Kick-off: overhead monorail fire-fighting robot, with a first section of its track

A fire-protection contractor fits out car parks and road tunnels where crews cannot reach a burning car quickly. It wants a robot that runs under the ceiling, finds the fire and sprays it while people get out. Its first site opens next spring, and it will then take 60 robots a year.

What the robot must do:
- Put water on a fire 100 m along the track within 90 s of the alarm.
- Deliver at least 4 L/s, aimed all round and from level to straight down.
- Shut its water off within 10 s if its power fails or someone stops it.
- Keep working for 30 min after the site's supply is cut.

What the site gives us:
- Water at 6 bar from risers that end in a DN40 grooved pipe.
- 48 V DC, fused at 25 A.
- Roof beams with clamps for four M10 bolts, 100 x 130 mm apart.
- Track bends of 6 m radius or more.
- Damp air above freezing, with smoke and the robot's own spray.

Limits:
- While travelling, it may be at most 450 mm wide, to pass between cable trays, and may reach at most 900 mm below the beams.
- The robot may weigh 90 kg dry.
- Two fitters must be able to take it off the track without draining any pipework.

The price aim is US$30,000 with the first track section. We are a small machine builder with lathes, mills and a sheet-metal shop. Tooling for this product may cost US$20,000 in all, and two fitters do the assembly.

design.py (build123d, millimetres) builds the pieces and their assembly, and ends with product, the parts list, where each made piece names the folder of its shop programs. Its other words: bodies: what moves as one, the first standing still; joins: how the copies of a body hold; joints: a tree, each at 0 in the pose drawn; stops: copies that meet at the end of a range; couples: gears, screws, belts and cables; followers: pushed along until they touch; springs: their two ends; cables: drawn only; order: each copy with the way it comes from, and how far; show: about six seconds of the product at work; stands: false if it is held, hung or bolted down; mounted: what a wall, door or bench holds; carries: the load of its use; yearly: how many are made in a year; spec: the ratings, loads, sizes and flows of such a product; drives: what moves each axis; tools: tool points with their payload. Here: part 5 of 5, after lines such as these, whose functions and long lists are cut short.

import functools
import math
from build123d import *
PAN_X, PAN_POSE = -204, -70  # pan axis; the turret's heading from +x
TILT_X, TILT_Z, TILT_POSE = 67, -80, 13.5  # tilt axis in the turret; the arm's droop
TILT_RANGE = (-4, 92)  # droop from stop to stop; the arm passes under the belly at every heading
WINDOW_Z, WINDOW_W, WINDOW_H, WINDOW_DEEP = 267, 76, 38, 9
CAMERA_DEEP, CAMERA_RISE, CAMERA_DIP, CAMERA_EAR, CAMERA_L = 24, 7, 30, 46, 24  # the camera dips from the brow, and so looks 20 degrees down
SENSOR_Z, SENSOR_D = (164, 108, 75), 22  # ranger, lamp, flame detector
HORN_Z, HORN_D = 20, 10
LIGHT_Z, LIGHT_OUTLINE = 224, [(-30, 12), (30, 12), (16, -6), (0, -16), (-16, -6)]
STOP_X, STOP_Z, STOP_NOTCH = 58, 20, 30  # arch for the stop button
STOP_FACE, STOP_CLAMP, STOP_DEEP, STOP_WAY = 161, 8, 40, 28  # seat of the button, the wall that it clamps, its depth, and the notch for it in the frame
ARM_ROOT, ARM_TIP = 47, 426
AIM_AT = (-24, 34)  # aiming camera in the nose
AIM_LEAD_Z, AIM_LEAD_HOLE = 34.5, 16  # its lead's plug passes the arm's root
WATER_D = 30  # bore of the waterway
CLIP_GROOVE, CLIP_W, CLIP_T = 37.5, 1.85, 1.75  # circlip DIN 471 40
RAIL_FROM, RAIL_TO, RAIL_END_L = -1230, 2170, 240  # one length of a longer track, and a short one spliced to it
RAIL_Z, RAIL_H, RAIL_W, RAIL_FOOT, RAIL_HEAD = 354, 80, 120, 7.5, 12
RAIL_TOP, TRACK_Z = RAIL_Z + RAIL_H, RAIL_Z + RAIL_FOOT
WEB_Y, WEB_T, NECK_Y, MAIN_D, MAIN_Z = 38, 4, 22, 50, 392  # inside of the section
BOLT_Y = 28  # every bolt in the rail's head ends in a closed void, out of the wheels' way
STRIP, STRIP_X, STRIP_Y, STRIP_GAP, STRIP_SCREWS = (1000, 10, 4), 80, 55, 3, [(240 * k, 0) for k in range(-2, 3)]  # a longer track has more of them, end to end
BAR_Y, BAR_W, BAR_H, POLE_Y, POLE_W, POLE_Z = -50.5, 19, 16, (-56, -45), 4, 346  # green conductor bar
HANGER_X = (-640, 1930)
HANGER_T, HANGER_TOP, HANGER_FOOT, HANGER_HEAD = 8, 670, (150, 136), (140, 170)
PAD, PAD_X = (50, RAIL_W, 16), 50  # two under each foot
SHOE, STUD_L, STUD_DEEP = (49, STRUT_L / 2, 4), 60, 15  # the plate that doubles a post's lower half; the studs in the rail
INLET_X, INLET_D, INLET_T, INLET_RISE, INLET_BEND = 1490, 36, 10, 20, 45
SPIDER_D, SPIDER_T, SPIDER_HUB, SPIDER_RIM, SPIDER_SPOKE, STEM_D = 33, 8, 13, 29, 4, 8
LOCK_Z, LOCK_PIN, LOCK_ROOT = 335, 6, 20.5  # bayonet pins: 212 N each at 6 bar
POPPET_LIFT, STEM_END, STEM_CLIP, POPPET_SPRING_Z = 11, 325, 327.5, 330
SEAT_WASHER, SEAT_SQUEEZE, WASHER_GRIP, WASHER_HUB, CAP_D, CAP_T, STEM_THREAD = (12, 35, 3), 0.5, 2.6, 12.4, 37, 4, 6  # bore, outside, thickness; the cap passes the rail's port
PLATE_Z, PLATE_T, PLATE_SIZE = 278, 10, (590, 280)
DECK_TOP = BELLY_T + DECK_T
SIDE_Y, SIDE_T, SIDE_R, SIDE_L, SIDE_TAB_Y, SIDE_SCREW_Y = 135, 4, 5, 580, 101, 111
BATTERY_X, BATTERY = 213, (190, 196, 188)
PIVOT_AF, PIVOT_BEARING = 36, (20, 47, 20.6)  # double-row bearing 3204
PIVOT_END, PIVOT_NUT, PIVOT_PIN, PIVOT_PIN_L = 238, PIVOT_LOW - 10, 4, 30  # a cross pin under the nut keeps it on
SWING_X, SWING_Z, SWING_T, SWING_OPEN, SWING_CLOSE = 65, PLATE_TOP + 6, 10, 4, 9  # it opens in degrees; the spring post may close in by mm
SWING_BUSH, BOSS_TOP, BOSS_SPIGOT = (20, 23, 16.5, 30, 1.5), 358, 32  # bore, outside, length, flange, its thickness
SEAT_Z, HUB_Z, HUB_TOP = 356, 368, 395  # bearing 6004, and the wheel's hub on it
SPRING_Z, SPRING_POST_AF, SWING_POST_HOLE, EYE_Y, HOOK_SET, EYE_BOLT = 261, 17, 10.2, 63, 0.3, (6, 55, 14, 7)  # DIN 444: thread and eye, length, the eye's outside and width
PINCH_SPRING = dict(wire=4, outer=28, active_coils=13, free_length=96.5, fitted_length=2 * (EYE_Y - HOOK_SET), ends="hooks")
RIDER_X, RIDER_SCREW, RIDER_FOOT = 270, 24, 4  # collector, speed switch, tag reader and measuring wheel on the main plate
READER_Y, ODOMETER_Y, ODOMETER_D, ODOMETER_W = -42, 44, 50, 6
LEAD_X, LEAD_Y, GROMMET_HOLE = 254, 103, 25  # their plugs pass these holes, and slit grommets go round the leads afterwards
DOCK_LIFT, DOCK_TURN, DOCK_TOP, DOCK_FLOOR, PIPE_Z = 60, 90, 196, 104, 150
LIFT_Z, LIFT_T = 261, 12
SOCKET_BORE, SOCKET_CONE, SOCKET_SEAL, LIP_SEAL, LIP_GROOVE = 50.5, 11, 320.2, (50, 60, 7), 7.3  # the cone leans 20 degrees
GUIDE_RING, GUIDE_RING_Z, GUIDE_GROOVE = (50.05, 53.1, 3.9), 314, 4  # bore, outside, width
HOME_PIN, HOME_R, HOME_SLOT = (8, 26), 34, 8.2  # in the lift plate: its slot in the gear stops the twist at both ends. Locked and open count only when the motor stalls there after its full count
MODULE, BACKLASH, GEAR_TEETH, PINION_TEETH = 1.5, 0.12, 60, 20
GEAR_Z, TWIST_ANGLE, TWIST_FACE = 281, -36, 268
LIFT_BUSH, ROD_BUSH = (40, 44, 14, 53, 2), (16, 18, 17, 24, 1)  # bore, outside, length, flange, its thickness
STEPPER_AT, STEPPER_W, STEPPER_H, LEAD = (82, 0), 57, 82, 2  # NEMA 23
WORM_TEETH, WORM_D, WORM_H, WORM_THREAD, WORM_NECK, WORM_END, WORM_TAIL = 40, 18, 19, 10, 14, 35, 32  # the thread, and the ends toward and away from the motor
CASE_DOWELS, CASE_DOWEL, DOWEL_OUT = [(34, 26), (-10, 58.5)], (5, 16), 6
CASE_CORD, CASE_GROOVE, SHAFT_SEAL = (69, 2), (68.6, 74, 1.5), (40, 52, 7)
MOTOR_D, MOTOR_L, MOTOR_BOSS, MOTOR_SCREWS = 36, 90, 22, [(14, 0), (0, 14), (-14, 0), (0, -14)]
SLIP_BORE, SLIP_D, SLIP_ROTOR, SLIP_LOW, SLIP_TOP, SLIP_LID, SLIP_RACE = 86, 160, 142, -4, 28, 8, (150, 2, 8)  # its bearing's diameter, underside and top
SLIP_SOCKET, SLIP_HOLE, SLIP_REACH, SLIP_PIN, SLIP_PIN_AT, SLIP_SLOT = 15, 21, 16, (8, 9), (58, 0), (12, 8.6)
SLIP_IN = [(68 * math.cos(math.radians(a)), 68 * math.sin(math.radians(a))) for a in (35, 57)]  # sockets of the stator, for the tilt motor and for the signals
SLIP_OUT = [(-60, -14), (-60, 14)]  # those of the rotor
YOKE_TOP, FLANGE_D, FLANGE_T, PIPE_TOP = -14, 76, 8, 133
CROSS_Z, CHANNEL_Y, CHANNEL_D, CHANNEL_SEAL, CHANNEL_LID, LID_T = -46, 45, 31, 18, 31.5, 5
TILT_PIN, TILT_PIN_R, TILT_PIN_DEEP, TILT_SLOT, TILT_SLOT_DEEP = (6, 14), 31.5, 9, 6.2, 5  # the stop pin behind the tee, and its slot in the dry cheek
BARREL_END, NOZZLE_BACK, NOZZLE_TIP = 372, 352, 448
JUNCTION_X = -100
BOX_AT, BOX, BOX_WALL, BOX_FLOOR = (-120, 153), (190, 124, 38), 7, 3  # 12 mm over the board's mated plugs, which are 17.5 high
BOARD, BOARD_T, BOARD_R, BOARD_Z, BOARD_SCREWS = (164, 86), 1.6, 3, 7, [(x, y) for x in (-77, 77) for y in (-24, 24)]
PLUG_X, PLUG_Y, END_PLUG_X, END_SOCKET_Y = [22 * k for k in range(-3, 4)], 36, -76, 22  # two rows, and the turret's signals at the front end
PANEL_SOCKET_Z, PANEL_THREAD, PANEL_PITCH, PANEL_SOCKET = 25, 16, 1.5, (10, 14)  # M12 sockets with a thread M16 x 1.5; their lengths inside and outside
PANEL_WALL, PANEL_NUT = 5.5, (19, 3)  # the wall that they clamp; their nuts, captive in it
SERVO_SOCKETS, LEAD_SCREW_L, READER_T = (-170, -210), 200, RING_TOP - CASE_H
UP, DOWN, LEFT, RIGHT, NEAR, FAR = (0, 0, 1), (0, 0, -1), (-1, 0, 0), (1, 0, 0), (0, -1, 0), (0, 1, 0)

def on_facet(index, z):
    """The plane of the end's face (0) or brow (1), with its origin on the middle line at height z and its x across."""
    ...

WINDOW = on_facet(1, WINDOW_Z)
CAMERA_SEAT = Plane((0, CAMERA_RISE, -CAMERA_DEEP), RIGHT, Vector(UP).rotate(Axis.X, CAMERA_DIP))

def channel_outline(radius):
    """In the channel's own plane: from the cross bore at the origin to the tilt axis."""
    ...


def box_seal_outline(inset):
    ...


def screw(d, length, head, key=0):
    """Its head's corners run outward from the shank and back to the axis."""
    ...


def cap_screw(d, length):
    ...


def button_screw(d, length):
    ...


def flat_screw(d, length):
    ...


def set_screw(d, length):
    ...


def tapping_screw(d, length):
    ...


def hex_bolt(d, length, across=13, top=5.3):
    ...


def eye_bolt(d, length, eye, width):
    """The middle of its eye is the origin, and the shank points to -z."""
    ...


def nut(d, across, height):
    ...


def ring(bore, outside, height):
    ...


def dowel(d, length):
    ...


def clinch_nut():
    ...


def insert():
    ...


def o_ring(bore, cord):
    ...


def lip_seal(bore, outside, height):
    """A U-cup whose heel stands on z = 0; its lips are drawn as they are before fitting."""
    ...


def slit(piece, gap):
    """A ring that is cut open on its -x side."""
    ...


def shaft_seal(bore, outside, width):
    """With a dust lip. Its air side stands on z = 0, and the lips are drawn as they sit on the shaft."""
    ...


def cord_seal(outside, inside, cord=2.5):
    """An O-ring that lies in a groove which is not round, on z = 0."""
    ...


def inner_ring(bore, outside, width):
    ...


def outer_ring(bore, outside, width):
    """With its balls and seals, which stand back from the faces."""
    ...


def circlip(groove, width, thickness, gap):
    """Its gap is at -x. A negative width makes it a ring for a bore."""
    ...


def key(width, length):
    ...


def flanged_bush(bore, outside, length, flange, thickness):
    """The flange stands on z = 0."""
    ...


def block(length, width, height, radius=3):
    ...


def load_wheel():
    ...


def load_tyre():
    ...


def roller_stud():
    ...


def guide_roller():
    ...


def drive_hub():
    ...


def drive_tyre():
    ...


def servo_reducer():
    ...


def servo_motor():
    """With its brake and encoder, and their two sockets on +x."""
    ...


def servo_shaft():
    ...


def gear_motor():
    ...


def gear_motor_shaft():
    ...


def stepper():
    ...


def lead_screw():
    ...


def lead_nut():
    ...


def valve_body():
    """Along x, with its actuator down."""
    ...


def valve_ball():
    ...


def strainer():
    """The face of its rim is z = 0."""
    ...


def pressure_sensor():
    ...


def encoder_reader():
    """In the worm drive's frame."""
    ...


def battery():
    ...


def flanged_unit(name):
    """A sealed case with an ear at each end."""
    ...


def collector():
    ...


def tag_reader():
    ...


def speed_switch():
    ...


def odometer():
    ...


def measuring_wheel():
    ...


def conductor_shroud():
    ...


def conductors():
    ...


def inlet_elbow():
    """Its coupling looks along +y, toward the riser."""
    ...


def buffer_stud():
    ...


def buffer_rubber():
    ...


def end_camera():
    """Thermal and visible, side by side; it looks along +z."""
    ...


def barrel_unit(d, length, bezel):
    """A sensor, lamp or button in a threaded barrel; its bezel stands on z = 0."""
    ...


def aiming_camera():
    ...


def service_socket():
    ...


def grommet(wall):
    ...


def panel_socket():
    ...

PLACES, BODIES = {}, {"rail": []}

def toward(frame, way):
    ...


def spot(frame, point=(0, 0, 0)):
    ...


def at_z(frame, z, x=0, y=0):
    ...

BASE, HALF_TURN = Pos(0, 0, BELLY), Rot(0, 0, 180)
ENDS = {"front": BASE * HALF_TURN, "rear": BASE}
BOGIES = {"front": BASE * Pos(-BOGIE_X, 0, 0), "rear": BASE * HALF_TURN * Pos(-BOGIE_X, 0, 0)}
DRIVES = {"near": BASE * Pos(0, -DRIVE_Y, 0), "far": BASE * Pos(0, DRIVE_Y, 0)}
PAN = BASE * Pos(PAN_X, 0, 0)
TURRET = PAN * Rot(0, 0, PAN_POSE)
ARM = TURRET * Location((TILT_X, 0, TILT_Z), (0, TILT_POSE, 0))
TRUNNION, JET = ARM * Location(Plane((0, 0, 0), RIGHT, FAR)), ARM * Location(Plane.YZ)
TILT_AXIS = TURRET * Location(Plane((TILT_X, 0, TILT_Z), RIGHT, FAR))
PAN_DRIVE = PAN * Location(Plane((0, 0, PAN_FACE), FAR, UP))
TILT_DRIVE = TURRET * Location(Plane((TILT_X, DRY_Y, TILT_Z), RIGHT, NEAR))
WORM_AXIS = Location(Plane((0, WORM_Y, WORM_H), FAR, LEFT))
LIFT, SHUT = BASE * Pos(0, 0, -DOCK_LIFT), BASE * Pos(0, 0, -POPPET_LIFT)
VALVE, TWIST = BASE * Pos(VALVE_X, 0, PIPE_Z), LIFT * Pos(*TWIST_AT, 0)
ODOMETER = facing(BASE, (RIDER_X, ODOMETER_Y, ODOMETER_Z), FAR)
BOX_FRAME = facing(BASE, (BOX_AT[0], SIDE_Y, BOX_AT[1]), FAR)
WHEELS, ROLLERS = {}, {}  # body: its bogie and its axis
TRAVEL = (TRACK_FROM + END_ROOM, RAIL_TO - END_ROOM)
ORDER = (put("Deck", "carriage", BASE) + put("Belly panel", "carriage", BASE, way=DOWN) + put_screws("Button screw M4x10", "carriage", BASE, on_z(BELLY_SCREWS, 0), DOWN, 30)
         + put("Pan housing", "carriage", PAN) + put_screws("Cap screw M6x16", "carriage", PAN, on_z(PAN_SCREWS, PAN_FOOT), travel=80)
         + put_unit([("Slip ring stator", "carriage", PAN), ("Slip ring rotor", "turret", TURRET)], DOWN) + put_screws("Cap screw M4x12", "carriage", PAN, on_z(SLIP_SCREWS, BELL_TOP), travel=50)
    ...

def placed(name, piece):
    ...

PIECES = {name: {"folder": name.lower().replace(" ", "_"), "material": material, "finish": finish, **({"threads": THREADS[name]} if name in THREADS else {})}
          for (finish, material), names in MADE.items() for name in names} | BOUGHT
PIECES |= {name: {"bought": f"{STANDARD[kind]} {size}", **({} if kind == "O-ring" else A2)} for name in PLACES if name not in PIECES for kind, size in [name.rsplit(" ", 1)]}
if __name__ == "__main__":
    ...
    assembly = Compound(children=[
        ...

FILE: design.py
        *placed("Junction box", flanged_unit("Junction box")),  # Junction box
        *placed("Encoder reader", encoder_reader()),  # Encoder reader
        *placed("Channel seal", cord_seal(channel_outline(CHANNEL_SEAL + 2.6), channel_outline(CHANNEL_SEAL + 0.1))),  # Channel seal
        *placed("Valve body", valve_body()),  # Valve body
        *placed("Valve ball", valve_ball()),  # Valve ball
        *placed("Pressure sensor", pressure_sensor()),  # Pressure sensor
        *placed("Lift stepper", stepper()),  # Lift stepper
        *placed("Lift screw", lead_screw()),  # Lift screw
        *placed("Lift nut", lead_nut()),  # Lift nut
        *placed("Lift bush", flanged_bush(*LIFT_BUSH)),  # Lift bush
        *placed("Lip seal", lip_seal(*LIP_SEAL)),  # Lip seal
        *placed("Guide ring", slit(ring(*GUIDE_RING), 2)),  # Guide ring
        *placed("Seat washer", ring(*SEAT_WASHER)),  # Seat washer
        *placed("Shaft seal", shaft_seal(*SHAFT_SEAL)),  # Shaft seal
        *placed("Strainer", strainer()),  # Strainer
        *placed("Rod bush", flanged_bush(*ROD_BUSH)),  # Rod bush
        *placed("Twist motor", gear_motor()),  # Twist motor
        *placed("Twist motor shaft", gear_motor_shaft()),  # Twist motor shaft
        *placed("Battery", battery()),  # Battery
        *placed("Servo driver", flanged_unit("Servo driver")),  # Servo driver
        *placed("Contactor", flanged_unit("Contactor")),  # Contactor
        *placed("Main fuse", flanged_unit("Main fuse")),  # Main fuse
        *placed("Safety relay", flanged_unit("Safety relay")),  # Safety relay
        *placed("Computer", flanged_unit("Computer")),  # Computer
        *placed("Router", flanged_unit("Router")),  # Router
        *placed("Panel socket", panel_socket()),  # Panel socket
        *placed("Power socket", panel_socket()),  # Power socket
        *placed("Socket nut", nut(PANEL_THREAD, *PANEL_NUT)),  # Socket nut
        *placed("Box seal", cord_seal(box_seal_outline(2.4), box_seal_outline(4.9))),  # Box seal
        *placed("Plate grommet", grommet(PLATE_T)),  # Plate grommet
        *placed("Load wheel tyre", load_tyre()),  # Load wheel tyre
        *placed("Load wheel", load_wheel()),  # Load wheel
        *placed("Load wheel inner ring", inner_ring(15, 35, 11)),  # Load wheel inner ring
        *placed("Guide roller stud", roller_stud()),  # Guide roller stud
        *placed("Guide roller", guide_roller()),  # Guide roller
        *placed("Pivot bearing inner ring", inner_ring(*PIVOT_BEARING)),  # Pivot bearing inner ring
        *placed("Pivot bearing outer ring", outer_ring(*PIVOT_BEARING)),  # Pivot bearing outer ring
        *placed("Swing bush", flanged_bush(*SWING_BUSH)),  # Swing bush
        *placed("Servo reducer", servo_reducer()),  # Servo reducer
        *placed("Servo motor", servo_motor()),  # Servo motor
        *placed("Servo shaft", servo_shaft()),  # Servo shaft
        *placed("Drive bearing inner ring", inner_ring(20, 42, 12)),  # Drive bearing inner ring
        *placed("Drive bearing outer ring", outer_ring(20, 42, 12)),  # Drive bearing outer ring
        *placed("Drive wheel hub", drive_hub()),  # Drive wheel hub
        *placed("Drive wheel tyre", drive_tyre()),  # Drive wheel tyre
        *placed("Collector", collector()),  # Collector
        *placed("Tag reader", tag_reader()),  # Tag reader
        *placed("Speed switch", speed_switch()),  # Speed switch
        *placed("Odometer", odometer()),  # Odometer
        *placed("Measuring wheel", measuring_wheel()),  # Measuring wheel
        *placed("Window", block(WINDOW_W - 0.4, WINDOW_H - 0.4, 3, 8.8)),  # Window
        *placed("End camera", end_camera()),  # End camera
        *placed("Ranger", barrel_unit(SENSOR_D, 34, 26)),  # Ranger
        *placed("Sensor nut", nut(SENSOR_D, 27, 4)),  # Sensor nut
        *placed("Lamp", barrel_unit(SENSOR_D, 28, 26)),  # Lamp
        *placed("Flame detector", barrel_unit(SENSOR_D, 28, 26)),  # Flame detector
        *placed("Horn", dowel(17, 10)),  # Horn
        *placed("Status lamp", block(36, 16, 6)),  # Status lamp
        *placed("Stop button", barrel_unit(19, STOP_DEEP, 22)),  # Stop button
        *placed("Button nut", nut(19, 22, 3)),  # Button nut
        *placed("Service socket", service_socket()),  # Service socket
        *placed("Aiming camera", aiming_camera()),  # Aiming camera
        *placed("Nozzle gasket", ring(WATER_D, 42, 2)),  # Nozzle gasket
        *placed("Inlet elbow", inlet_elbow()),  # Inlet elbow
        *placed("Lock pin", dowel(LOCK_PIN, 12)),  # Lock pin
        *placed("Pivot pin", dowel(PIVOT_PIN, PIVOT_PIN_L)),  # Pivot pin
        *placed("Eye bolt", eye_bolt(*EYE_BOLT)),  # Eye bolt
        *placed("Conductor shroud", conductor_shroud()),  # Conductor shroud
        *placed("Conductors", conductors()),  # Conductors
        *placed("Position tag", block(30, 10, 3)),  # Position tag
        *placed("Bar screw", cap_screw(3, 16)),  # Bar screw
        *placed("Buffer stud", buffer_stud()),  # Buffer stud
        *placed("Buffer", buffer_rubber()),  # Buffer
        *placed("Button screw M4x10", button_screw(4, 10)),  # Button screw M4x10
        *placed("Button screw M4x16", button_screw(4, 16)),  # Button screw M4x16
        *placed("Button screw M4x8", button_screw(4, 8)),  # Button screw M4x8
        *placed("Button screw M5x10", button_screw(5, 10)),  # Button screw M5x10
        *placed("Button screw M8x16", button_screw(8, 16)),  # Button screw M8x16
        *placed("Cap screw M3x10", cap_screw(3, 10)),  # Cap screw M3x10
        *placed("Cap screw M3x16", cap_screw(3, 16)),  # Cap screw M3x16
        *placed("Cap screw M4x12", cap_screw(4, 12)),  # Cap screw M4x12
        *placed("Cap screw M4x20", cap_screw(4, 20)),  # Cap screw M4x20
        *placed("Cap screw M4x90", cap_screw(4, 90)),  # Cap screw M4x90
        *placed("Cap screw M5x10", cap_screw(5, 10)),  # Cap screw M5x10
        *placed("Cap screw M5x16", cap_screw(5, 16)),  # Cap screw M5x16
        *placed("Cap screw M5x25", cap_screw(5, 25)),  # Cap screw M5x25
        *placed("Cap screw M5x35", cap_screw(5, 35)),  # Cap screw M5x35
        *placed("Cap screw M5x45", cap_screw(5, 45)),  # Cap screw M5x45
        *placed("Cap screw M6x12", cap_screw(6, 12)),  # Cap screw M6x12
        *placed("Cap screw M6x16", cap_screw(6, 16)),  # Cap screw M6x16
        *placed("Cap screw M6x20", cap_screw(6, 20)),  # Cap screw M6x20
        *placed("Cap screw M6x25", cap_screw(6, 25)),  # Cap screw M6x25
        *placed("Cap screw M8x25", cap_screw(8, 25)),  # Cap screw M8x25
        *placed("Cap screw M8x90", cap_screw(8, 90)),  # Cap screw M8x90
        *placed("Circlip 15", circlip(14.3, 2.2, 1, 3)),  # Circlip 15
        *placed("Circlip 40", circlip(CLIP_GROOVE, 4.4, CLIP_T, 5.6)),  # Circlip 40
        *placed("Circlip 42", circlip(44.5, -4.1, CLIP_T, 7.1)),  # Circlip 42
        *placed("Clinch nut M6", clinch_nut()),  # Clinch nut M6
        *placed("Converter 12 V", flanged_unit("Converter 12 V")),  # Converter 12 V
        *placed("Converter 24 V", flanged_unit("Converter 24 V")),  # Converter 24 V
        *placed("Dowel 4x12", dowel(4, 12)),  # Dowel 4x12
        *placed("Dowel 5x16", dowel(*CASE_DOWEL)),  # Dowel 5x16
        *placed("Dowel 6x14", dowel(*TILT_PIN)),  # Dowel 6x14
        *placed("Dowel 8x26", dowel(*HOME_PIN)),  # Dowel 8x26
        *placed("E-clip 7", circlip(7, 3.5, 0.9, 5.8)),  # E-clip 7
        *placed("Flat screw M3x10", flat_screw(3, 10)),  # Flat screw M3x10
        *placed("Flat screw M5x10", flat_screw(5, 10)),  # Flat screw M5x10
        *placed("Flat screw M5x16", flat_screw(5, 16)),  # Flat screw M5x16
        *placed("Flat screw M5x20", flat_screw(5, 20)),  # Flat screw M5x20
        *placed("Hex bolt M10x20", hex_bolt(10, 20, 16, 6.4)),  # Hex bolt M10x20
        *placed("Hex bolt M10x45", hex_bolt(10, 45, 16, 6.4)),  # Hex bolt M10x45
        *placed("Hex bolt M8x20", hex_bolt(8, 20)),  # Hex bolt M8x20
        *placed("Insert M4x8", insert()),  # Insert M4x8
        *placed("Key 5x12", key(5, 12)),  # Key 5x12
        *placed("Key 5x16", key(5, 16)),  # Key 5x16
        *placed("Key 6x20", key(6, 20)),  # Key 6x20
        *placed("Large washer M8", ring(8.4, 24, 2)),  # Large washer M8
        *placed("Nut M12", nut(12, 18, 10.8)),  # Nut M12
        *placed("Nut M10", nut(10, 16, 8.4)),  # Nut M10
        *placed("Nut M6", nut(6, 10, 5.2)),  # Nut M6
        *placed("Nut M8", nut(8, 13, 6.8)),  # Nut M8
        *placed("O-ring 33x1.5", o_ring(33, 1.5)),  # O-ring 33x1.5
        *placed("O-ring 33x2.5", o_ring(33, 2.5)),  # O-ring 33x2.5
        *placed("O-ring 40x3", o_ring(40, 3)),  # O-ring 40x3
        *placed("O-ring 46x2.5", o_ring(46, 2.5)),  # O-ring 46x2.5
        *placed("O-ring 69x2", o_ring(*CASE_CORD)),  # O-ring 69x2
        *placed("Set screw M4x5", set_screw(4, 5)),  # Set screw M4x5
        *placed("Set screw M4x6", set_screw(4, 6)),  # Set screw M4x6
        *placed("Set screw M5x10", set_screw(5, 10)),  # Set screw M5x10
        *placed("Stud M8x60", screw(8, STUD_L, [(8, 0), (0, 0)])),  # Stud M8x60
        *placed("Tapping screw 2.9x6.5", tapping_screw(2.9, 6.5)),  # Tapping screw 2.9x6.5
        *placed("Tapping screw 4.2x13", tapping_screw(4.2, 13)),  # Tapping screw 4.2x13
        *placed("Tapping screw 4.2x19", tapping_screw(4.2, 19)),  # Tapping screw 4.2x19
        *placed("Thin nut M20", nut(20, 30, 10)),  # Thin nut M20
        *placed("Thin nut M6", nut(6, 10, 3)),  # Thin nut M6
        *placed("Washer M8", ring(8.4, 16, 1.6)),  # Washer M8
    ])


# ======== Product

def joint(name, on, moves, frame, travel=None, way=UP, kind="hinge", **more):
    return {"name": name, "type": kind, "on": on, "moves": moves, "at": spot(frame), "axis": toward(frame, way), **({"range": list(travel)} if travel else {}), **more}


def pairs(first, second, how, count=2):
    return [[f"{first}-{k}", f"{second}-{k}", how] for k in range(1, count + 1)]


def copy_of(name, body):
    return next(copy for copy in BODIES[body] if copy.rsplit("-", 1)[0] == name)


TILT = [droop - TILT_POSE for droop in TILT_RANGE]
DOCKED = {"lift": DOCK_LIFT, "twist": DOCK_TURN, "poppet": POPPET_LIFT}
JOINTS = [
    joint("travel", "rail", "carriage", at_z(BASE, MAIN_Z), TRAVEL, RIGHT, "slide"),
    joint("pan", "carriage", "turret", PAN),
    joint("tilt", "turret", "arm", TILT_AXIS, TILT),
    joint("lift", "carriage", "lift", at_z(LIFT, LIFT_Z), (0, DOCK_LIFT), kind="slide"),
    joint("twist", "lift", "socket", at_z(LIFT, LIFT_Z), (0, DOCK_TURN), after={"lift": DOCK_LIFT}),
    joint("valve", "carriage", "valve ball", VALVE, (0, 90)),
    joint("poppet", "rail", "poppet", at_z(BASE, RAIL_Z), (0, POPPET_LIFT), kind="slide"),
    joint("pan worm", "carriage", "pan worm", PAN_DRIVE * WORM_AXIS),
    joint("tilt worm", "turret", "tilt worm", TILT_DRIVE * WORM_AXIS),
    joint("twist pinion", "lift", "twist pinion", at_z(TWIST, GEAR_Z)),
    joint("lift screw", "carriage", "lift screw", at_z(BASE, DECK_TOP + STEPPER_H, *STEPPER_AT)),
    joint("measuring wheel", "carriage", "measuring wheel", ODOMETER),
    *[joint(f"{end} bogie", "carriage", f"{end} bogie", at_z(frame, PLATE_Z), (-0.5, 0.5)) for end, frame in BOGIES.items()],  # they swivel 3 degrees in a bend of 5 m radius; on this straight rail the guide rollers allow no more
    # off the rail the swing plates also close in by 4 degrees
    *[joint(f"{side} swing", "carriage", f"{side} swing", at_z(DRIVES[side], SWING_Z, SWING_X), (0, SWING_OPEN), way) for side, way in (("near", UP), ("far", DOWN))],
    *[joint(f"{side} drive wheel", f"{side} swing", f"{side} drive wheel", at_z(frame, SEAT_Z)) for side, frame in DRIVES.items()],
    *[joint(name, bogie, name, axis) for name, (bogie, axis) in (WHEELS | ROLLERS).items()],
]
COUPLES = [
    {"follows": "pan worm", "drive": "pan", "ratio": -WORM_TEETH, "between": [copy_of("Worm", "pan worm"), copy_of("Worm wheel", "turret")]},
    {"follows": "tilt worm", "drive": "tilt", "ratio": WORM_TEETH, "between": [copy_of("Worm", "tilt worm"), copy_of("Worm wheel", "arm")]},
    {"follows": "twist pinion", "drive": "twist", "ratio": -GEAR_TEETH / PINION_TEETH, "between": ["Twist pinion-1", "Socket gear-1"]},
    {"follows": "lift screw", "drive": "lift", "ratio": -360 / LEAD, "between": ["Lift screw-1", "Lift nut-1"], "unit": True},
    *[{"follows": f"{side} drive wheel", "drive": "travel", "between": [copy_of("Drive wheel tyre", f"{side} drive wheel"), "Rail-1"], "friction": True} for side in DRIVES],
]
JOINS = [
    *pairs("Low cleat", "Side panel", "glue"), *pairs("Top cleat", "Side panel", "glue"), *pairs("Light lens", "Side panel", "glue"), *pairs("Status lamp", "Light lens", "glue"), *pairs("Light hood", "Side panel", "glue"),
    *pairs("Service socket", "Low cleat", "glue"), *pairs("Window", "Camera mount", "glue"), *pairs("Horn", "End cover", "glue"),
    *pairs("Swing boss", "Swing plate", "weld"), *[[f"Swing bush-{k + 1}", f"Swing boss-{k // 2 + 1}", "press"] for k in range(4)],  # a 4 mm fillet all round; the boss is bored afterwards
    *pairs("Camera mount", "End cover", "glue"), *pairs("End foot", "End cover", "glue"), *[[f"End tab-{k + 1}", f"End cover-{k // 2 + 1}", "glue"] for k in range(4)],
    *[[f"Insert M4x8-{2 * k + n}", copy, "press"] for k, copy in enumerate(("End foot-1", "End foot-2", "Low cleat-1", "Top cleat-1", "Low cleat-2", "Top cleat-2")) for n in (1, 2)],  # pressed in hot
    ["Position tag-1", "Rail-1", "glue"],
    ["Spider-1", "Socket-1", "glue"], ["Pusher-1", "Spider-1", "glue"], ["Spider-2", "Nozzle-1", "glue"], ["Spider-3", "Outlet stub-1", "glue"],  # retaining compound; shoulders take the load
    *[[f"Valve nipple-{k}", "Valve body-1", "glue"] for k in (1, 2)],  # thread sealant
    ["Pan bearing inner ring-1", "Standpipe-1", "press"],  # a k5 seat, drawn at its nominal size
    ["Lift bush-1", "Lift plate-1", "press"], *[[f"Rod bush-{k}", "Guide sleeve-1", "press"] for k in (1, 2)],
    ["Dowel 8x26-1", "Lift plate-1", "press"], ["Dowel 6x14-1", "Tee-1", "press"], *pairs("Pivot pin", "Bogie pivot", "press"),
    *[[f"Lock pin-{k}", "Outlet stub-1", "press"] for k in (1, 2)], *[[f"Dowel 4x12-{k}", "Pan body-1", "press"] for k in (1, 2)],
    *[[f"Dowel 5x16-{k + 1}", "Dry cheek-1" if k < 2 else "Pan plate-1", "press"] for k in range(4)], *pairs("Shaft seal", "Worm case", "press"),
    *[[f"Clinch nut M6-{k + 1}", "Power side-1" if k < 4 else "Control side-1", "press"] for k in range(8)],
    *[[f"Hanger post-{k + 1}", f"Hanger {plate}-{k // 2 + 1}", "weld"] for k in range(4) for plate in ("foot", "head")], *pairs("Hanger shoe", "Hanger post", "weld", 4),
]


def cable(d, *runs, finish="black rubber"):
    """A run is a body, a frame and corners in that frame. The corners are rounded to three diameters or more."""
    bodies, points = zip(*[(body, Vector(spot(frame, p))) for body, frame, path in runs for p in path])
    legs = [b - a for a, b in zip(points, points[1:])]
    room = [leg.length * (0.95 if k in (0, len(legs) - 1) else 0.49) for k, leg in enumerate(legs)]
    through = [(bodies[0], points[0], legs[0])]
    for k, (before, after) in enumerate(zip(legs, legs[1:])):
        lead = min(3.5 * d * max(1, math.tan(math.radians(before.get_angle(after)) / 2)), room[k], room[k + 1])
        through += [(bodies[k + 1], points[k + 1] + leg.normalized() * side * lead, leg) for side, leg in ((-1, before), (1, after))]
    through.append((bodies[-1], points[-1], legs[-1]))
    return {"d": d, "finish": finish, "through": [[body, [round(c, 2) for c in at], [round(c, 4) for c in way.normalized()]] for body, at, way in through]}


def run(*points):
    return "carriage", BASE, points


def inner_lead(x, row):
    """From a panel socket over to its plug in the control board's upper (-1) or lower (1) row."""
    return "carriage", BOX_FRAME, [(x, row * (BOX[1] / 2 - PANEL_SOCKET[0]), PANEL_SOCKET_Z + 2), (x, row * PLUG_Y, BOX[2]), (x, row * PLUG_Y, BOARD_Z + BOARD_T + 3)]


def to_board(k, row, z, aside=0):
    """The last corner, at height z, and the way into socket k of the control box's upper (-1) or lower (1) row."""
    x, y = BOX_AT[0] + PLUG_X[k] + aside, SIDE_Y + PANEL_SOCKET_Z
    return run((x, y, z), (x, y, BOX_AT[1] - row * (BOX[1] / 2 + PANEL_SOCKET[1] - 6)))


def sensor_seat(end, z):
    return ENDS[end] * Location(on_facet(0, z))


# Supply
#   48 V, 40 A: battery, charged at 10 A from the conductor bar through the collector, in 2.5 mm2; the site's 25 A fuse guards the bar and this lead. Two fuses follow:
#     25 A, in 2.5 mm2 to the contactor (60 A), which feeds both servo drivers (10 A each, 30 A peak) and the 24 V converter; 5 A, not switched, to the 12 V converter.
#   24 V, 10 A: the control board's bridges for the pan and tilt motors (2.1 A each, 3.5 A peak), the twist motor (1.25 A, 2.1 A peak), the lift stepper (1.9 A) and the valve (0.5 A).
#     Every bridge input is pulled down and none lies on a debug pin, so all motors are off while the controller is in reset.
#   12 V, 10 A: to the control board alone, where each outgoing branch has a resettable fuse: 4 A for computer, router and end cameras, and 1.1 A each for the safety relay,
#     the front sensors, the rear sensors, tag reader and pressure sensor, and the turret. The board makes 5 V for the encoders and 3.3 V for itself.
# Travel motors: each has a power and brake cable and an encoder cable from its own driver; the drivers hang on the board's CAN bus. The speed switch goes to their safe speed input.
# Stop buttons: two channels each into the safety relay, which also hears the radio stop on the ground and holds the contactor's coil. A stop takes away 48 V and 24 V:
#   the brakes fall, and the valve shuts the water off within 4.5 s from its own capacitor. It does the same when a fuse, a converter or the battery fails.
# The board's upper plugs: front sensors and horn; tag reader and pressure sensor; safety relay; 12 V; 24 V; CAN; computer.
# Its lower plugs: pan motor; tilt motor; pan encoder; valve; twist motor; lift stepper and its encoder; rear sensors and horn. The plug at its end: the turret's signals.
# The two supplies and the pan and tilt motors have power sockets of 12 A a contact. The others have 8 contacts at most, of 2 A; the twist motor and the computer's supply take two a lead.
# Two cables go through the slip ring: the tilt motor's (0.75 mm2, on the 10 A ways) straight to the motor, and one of 8 cores to the junction box, for tilt encoder and aiming camera.
# The pan, tilt and lift encoders share an RS-485 bus.
# The computer takes the two end cameras, the measuring wheel, the router, and the far side's status lamp and service socket.
# Every cable has both leads in it, and comes made up with a keyed plug at each end, so that covers and units unplug
# The plugs, and the ties that hold the cables to the frame, are left out
POWER, OVER_SIDES, BATTERY_PLUG = "#d9661f rubber", PLATE_Z - 5.5, DECK_TOP + BATTERY[2] + 10
EARTH, EARTH_Z = "#4f7d3a rubber", RAIL_TOP + PAD[2] + HANGER_T + 4
SERVO_POWER, SERVO_SIGNAL = [SWING_Z + z for z in SERVO_SOCKETS]
CABLES = [
    cable(7, ("rail", BASE, [(RAIL_TO, BAR_Y, POLE_Z + 1), (RAIL_TO + 35, BAR_Y, POLE_Z + 1), (RAIL_TO + 35, BAR_Y, HANGER_TOP - 4), (HANGER_X[1] + HANGER_HEAD[0] / 2, BAR_Y, HANGER_TOP - 4)])),
    cable(4, ("rail", BASE, [(RAIL_FROM + 67, -BOLT_Y, RAIL_TOP + 11), (RAIL_FROM + 150, -48, RAIL_TOP + 2), (-1000, -48, RAIL_TOP + 2), (HANGER_X[0] - 66, -BOLT_Y, EARTH_Z)]), finish=EARTH),  # these two earth the rail
    cable(4, ("rail", BASE, [(HANGER_X[0] + 66, -BOLT_Y, EARTH_Z), (-400, -48, RAIL_TOP + 2), (1700, -48, RAIL_TOP + 2), (HANGER_X[1] - 66, -BOLT_Y, EARTH_Z)]), finish=EARTH),
    cable(7, run((-264, -63.5, 318), (-LEAD_X, -LEAD_Y, 318), (-LEAD_X, -LEAD_Y, 190), (-195, -112, 130), (-195, -112, 36), (135, -112, 36), (135, -112, 238), (190, 50, 238), (255, 50, 238), (255, 50, BATTERY_PLUG)), finish=POWER),
    cable(7, run((255, -50, BATTERY_PLUG), (255, -50, 238), (255, -105, 238), (255, -105, 143), (255, -150, 143), (255, -150, 110)), finish=POWER),
    cable(7, run((203, -147, 95), (157, -147, 95)), finish=POWER),
    cable(7, run((115, -155, 116), (115, -155, 178)), finish=POWER),
    cable(7, run((17, -155, 240), (-17, -155, 240)), finish=POWER),
    cable(7, run((145, -155, 116), (145, -155, 150), (190, -155, 150), (190, -155, 181)), finish=POWER),
    cable(5, run((235, -147, 80), (235, -147, 55), (-200, -147, 55), (-200, -147, 181)), finish=POWER),
    cable(5, run((174, -152, 240), (150, -152, 240), (150, -152, OVER_SIDES), (-98, -152, OVER_SIDES)), to_board(4, -1, OVER_SIDES), finish=POWER),
    cable(5, run((-174, -158, 240), (-152, -158, 240), (-152, -158, OVER_SIDES), (-120, -158, OVER_SIDES)), to_board(3, -1, OVER_SIDES), finish=POWER),
    # travel motors
    cable(6, run((35, -150, 178), (35, -150, SERVO_POWER), (35, -96.8, SERVO_POWER)), finish=POWER),
    cable(4, run((46, -144, 178), (46, -144, SERVO_SIGNAL), (35, -115, SERVO_SIGNAL), (35, -96.8, SERVO_SIGNAL))),
    cable(6, run((-48, -144, 178), (-48, -144, 104), (-48, 10, 104), (-35, 55, SERVO_POWER), (-35, 78.8, SERVO_POWER)), finish=POWER),
    cable(4, run((-56, -143, 178), (-56, -143, 86), (-56, 20, 86), (-35, 58, SERVO_SIGNAL), (-35, 78.8, SERVO_SIGNAL))),
    cable(4, run((17, -155, 192), (-17, -155, 192))),
    cable(4, run((-87, -144, 254), (-87, -144, OVER_SIDES), (-87, 120, OVER_SIDES)), to_board(5, -1, OVER_SIDES)),
    # stop circuit
    cable(3, run((STOP_X, STOP_DEEP - STOP_FACE, STOP_Z), (STOP_X, -98, STOP_Z), (30, -98, 58), (30, -140, 58), (-45, -140, 58), (-60, -140, 76), (-82, -140, 76))),
    cable(3, run((-STOP_X, STOP_FACE - STOP_DEEP, STOP_Z), (-STOP_X, 95, STOP_Z), (-50, 60, 70), (-50, -149, 70), (-82, -149, 70))),
    cable(3, run((-RIDER_X, STRIP_Y + 13, 306), (-LEAD_X, LEAD_Y, 306), (-LEAD_X, LEAD_Y, 260), (-280, 60, 260), (-280, -110, OVER_SIDES), (-280, -144, OVER_SIDES), (-240, -144, 266), (-100, -144, 266), (-100, -144, 254))),
    cable(3, run((-82, -153, 110), (103, -153, 110))),
    cable(4, run((-142, -147, 125), (-142, -147, 152), (-142, -100, 152), (-142, -100, 244)), to_board(2, -1, 244)),
    # pan, tilt, dock and valve
    cable(4, run((-243, -130, 88), (-243, -148, 88), (-305, -148, 88), (-305, 100, 58), (-186, 100, 58)), to_board(0, 1, 58)),
    cable(3, run((-267, 0, 112), (-285, 0, 112), (-285, 88, 66), (-142, 88, 66)), to_board(2, 1, 66)),
    cable(5, ("carriage", PAN, [(*SLIP_IN[0], SLIP_TOP + SLIP_REACH), (*SLIP_IN[0], 112), (48, 112, 112), (40, 112, 50)]), to_board(1, 1, 50)),
    cable(6, ("carriage", PAN, [(*SLIP_IN[1], SLIP_TOP + SLIP_REACH), (*SLIP_IN[1], 108)]), run((-256, 96, 108), (-256, SIDE_Y + PANEL_SOCKET_Z, 108), (-256, SIDE_Y + PANEL_SOCKET_Z, BOX_AT[1] - END_SOCKET_Y)),
          ("carriage", BOX_FRAME, [(6 - PANEL_SOCKET[1] - BOX[0] / 2, END_SOCKET_Y, PANEL_SOCKET_Z)])),
    cable(5, ("turret", TURRET, [(*SLIP_OUT[0], SLIP_LOW - SLIP_REACH), (*SLIP_OUT[0], -70), (-92, -22, -70), (-92, -53, -41), (-63, -53, -41)])),
    cable(6, ("turret", TURRET, [(*SLIP_OUT[1], SLIP_LOW - SLIP_REACH), (*SLIP_OUT[1], -66), (JUNCTION_X - 3, 6, -66), (JUNCTION_X - 3, 6, YOKE_TOP - 22)])),
    cable(3, ("turret", TURRET, [(JUNCTION_X + 9, -25, -23), (JUNCTION_X + 9, -50, -23), (-60, -62, -18), (10, -77, -20), (38, -78, -34), (55, -78, -34)])),
    cable(3, ("turret", TURRET, [(JUNCTION_X - 8, -25, -23), (JUNCTION_X - 8, -56, -23), (-60, -68, -18), (0, -84, -22), (30, -88, -30), (115, -88, -30), (115, -13, -22), (44, -13, -22), (44, 10, -30)]),
          ("arm", ARM, [(20, 0, 42), (52, 0, AIM_LEAD_Z), (110, 0, AIM_LEAD_Z), (135, -36, 25), (185, -36, -22), (235, -36, 28), (340, *AIM_AT), (ARM_TIP - 26, *AIM_AT)])),  # the bow gives the 42 mm that tilting draws out
    cable(5, run((-120, 42, 58)), to_board(3, 1, 58)),
    cable(4, ("lift", TWIST, [(0, 0, TWIST_FACE - MOTOR_L), (0, 0, TWIST_FACE - MOTOR_L - 42)]), run((98, -50, 76), (98, -50, 140), (98, 124.5, 140), (98, 124.5, 58), (-98, 124.5, 58)), to_board(4, 1, 58)),
    cable(5, run((82, 28.5, 48), (82, 110, 48), (-76, 110, 48)), to_board(5, 1, 48)),
    cable(3, run((PAN_X, 0, 226), (PAN_X, 0, 239), (-165.7, 40, 239)), to_board(1, -1, 239, -1.7)),
    # position, cameras and sensors
    cable(3, run((RIDER_X, READER_Y - 12, 320), (LEAD_X, -LEAD_Y, 320), (LEAD_X, -LEAD_Y, 260), (280, -60, 260), (280, 110, OVER_SIDES), (280, 140, OVER_SIDES), (250, 140, 250), (-162.3, 140, 250)),
          to_board(1, -1, 250, 1.7)),
    cable(3, run((RIDER_X, 63, 329), (LEAD_X, LEAD_Y, 329), (LEAD_X, LEAD_Y, 258), (245, 124, OVER_SIDES), (245, 144, OVER_SIDES), (100, 144, OVER_SIDES), (100, 144, 235))),
    cable(5, run((50, 154, 235), (50, 154, 256)), to_board(6, -1, 256)),
    cable(5, run((140, 150, 215), (180, 150, 215))),
    *[cable(5, ("carriage", ENDS[end] * Location(WINDOW) * Location(CAMERA_SEAT), [(0, 0, -CAMERA_L), (0, 0, -CAMERA_L - 22)]),
            run((side * 305, 70, 254), (side * 305, y, 254), (x + side * 50, y, 254), (x, 158, 254), (x, 158, 235))) for end, side, x, y in (("front", -1, 80, 169), ("rear", 1, 125, 152))],
    cable(4, ("carriage", sensor_seat("front", SENSOR_Z[1]), [(0, 0, -28), (0, 0, -58)]), run((-335, 160, 243)), to_board(0, -1, 243)),
    cable(4, ("carriage", sensor_seat("rear", SENSOR_Z[1]), [(0, 0, -28), (0, 0, -58)]), run((335, 150, 125), (20, 160, 125), (20, 160, 62)), to_board(6, 1, 62)),
    *[cable(3, ("carriage", sensor_seat(end, high), [(0, -SENSOR_D / 2, -10.5)]), ("carriage", sensor_seat(end, low), [(0, r, -10.5)]))
      for end in ENDS for high, low, r in zip(SENSOR_Z, SENSOR_Z[1:] + (HORN_Z,), (SENSOR_D / 2, SENSOR_D / 2, 8.5))],
    *[cable(1.5, inner_lead(x, row)) for row in (-1, 1) for x in PLUG_X],
    cable(1.5, ("carriage", BOX_FRAME, [(PANEL_SOCKET[0] - BOX[0] / 2, END_SOCKET_Y, PANEL_SOCKET_Z + 2), (END_PLUG_X, END_SOCKET_Y, PANEL_SOCKET_Z + 6), (END_PLUG_X, 0, PANEL_SOCKET_Z + 6), (END_PLUG_X, 0, BOARD_Z + BOARD_T + 3)])),
    # status lamps and service sockets
    cable(2.5, run((10, 178, LIGHT_Z), (10, 155, LIGHT_Z), (30, 155, LIGHT_Z))),
    cable(2.5, run((0, -178, LIGHT_Z), (0, -168, LIGHT_Z), (0, -158, 120), (-82, -156, 120))),
    cable(3, run((0, 143, 15), (0, 118, 15), (36, 118, 30), (50, 118, 100), (50, 143, 100), (50, 143, 145))),
    cable(3, run((0, -143, 15), (0, -123, 15), (0, -123, 132), (22, -143, 132), (22, -143, 178))),
]

product = {
    "name": "Overhead monorail fire fighting robot",
    "yearly": 60,
    "pieces": PIECES,
    "bodies": BODIES,
    "joins": JOINS,
    "joints": JOINTS,
    "couples": COUPLES,
    "followers": [{"joint": "poppet", "between": ["Poppet-1", "Pusher-1"], "toward": -1}],
    "stops": [
        {"joint": "travel", "at": TRAVEL[0], "between": ["Load wheel tyre-2", "Buffer-2"]}, {"joint": "travel", "at": TRAVEL[1], "between": ["Load wheel tyre-3", "Buffer-3"]},
        {"joint": "lift", "at": DOCK_LIFT, "between": ["Rod bush-1", "Large washer M8-1"]}, {"joint": "lift", "at": 0, "between": ["Rod bush-2", "Guide rod-1"]},
        *[{"joint": "twist", "at": end, "between": ["Socket gear-1", "Dowel 8x26-1"]} for end in (0, DOCK_TURN)],
        *[{"joint": "tilt", "at": end, "between": ["Dowel 6x14-1", "Dry cheek-1"]} for end in TILT],
        {"joint": "poppet", "at": 0, "between": ["Poppet cap-1", "Outlet stub-1"]},
    ],
    "springs": [
        {"copy": "Pinch spring-1", "from": ["near swing", spot(PLACES["Pinch spring"][0])], "to": ["far swing", spot(PLACES["Pinch spring"][0], (0, 0, PINCH_SPRING["fitted_length"]))]},
        {"copy": "Poppet spring-1", "from": ["poppet", spot(SHUT, (0, 0, POPPET_SPRING_Z))], "to": ["rail", spot(BASE, (0, 0, RAIL_Z - SPIDER_T))]},
    ],
    "drives": [
        {"joint": "travel", "by": ["Servo reducer-1", "Servo shaft-1"], "rated": 360, "peak": 400, "speed": 1960, "brake": True},  # the peak is the wet grip; both servos together, one named
        {"joint": "pan", "by": [copy_of("Gear motor", "carriage"), copy_of("Gear motor shaft", "pan worm")], "rated": 15, "peak": 30, "speed": 30},
        {"joint": "tilt", "by": [copy_of("Gear motor", "turret"), copy_of("Gear motor shaft", "tilt worm")], "rated": 15, "peak": 30, "speed": 30},
        {"joint": "lift", "by": ["Lift stepper-1", "Lift screw-1"], "rated": 1200, "peak": 1500, "speed": 5},  # 1.2 N m at 150 rpm, a third of it through the screw; it runs at 20 mm/s until it meets the poppet
        {"joint": "twist", "by": ["Twist motor-1", "Twist motor shaft-1"], "rated": 8.5, "peak": 14, "speed": 100},
        {"joint": "valve", "by": ["Valve body-1", "Valve ball-1"], "rated": 10, "peak": 15, "speed": 20},
    ],
    "tools": [{"on": "Nozzle-1", "at": spot(JET, (0, 0, NOZZLE_TIP)), "payload_kg": 0.3}],  # the water that stands in barrel and nozzle; the jet's recoil is under carries
    "carries": [{"on": ["Nozzle-1"], "newtons": 175, "way": toward(JET, DOWN)}],
    "cables": CABLES,
    "order": ORDER,
    "show": [
        {"move": {"travel": -600, "pan": -PAN_POSE}, "seconds": 0.7}, {"move": {"travel": 600}, "seconds": 1.1}, {"move": {"travel": 0, "pan": 0}, "seconds": 0.7},
        {"move": {"lift": DOCK_LIFT}, "seconds": 0.3}, {"move": {"twist": DOCK_TURN}, "seconds": 0.2}, {"move": {"valve": 90}, "seconds": 0.2},
        {"move": {"pan": -90, "tilt": 25}, "seconds": 0.8}, {"move": {"pan": 110, "tilt": 60}, "seconds": 1.2}, {"move": {"pan": 0, "tilt": 0}, "seconds": 0.8},
        {"move": {"twist": 0}, "seconds": 0.2}, {"move": {"lift": 0}, "seconds": 0.3}, {"move": {"valve": 0}, "seconds": 0.2},
    ],
    "stands": False,
    "mounted": ["Hanger head-1", "Hanger head-2"],
    "spec": {
        "grams": 134000,
        "volts": 48,
        "flows": [{"of": "water", "bar": 6, "in": spot(BASE, (INLET_X, -INLET_BEND - 40, RAIL_TOP + INLET_T + INLET_RISE + INLET_BEND)), "out": spot(JET, (0, 0, NOZZLE_TIP - 5)),
                   "open": DOCKED | {"valve": 90}, "shut": DOCKED | {"valve": 0}, "bore": 15}],
    },
}
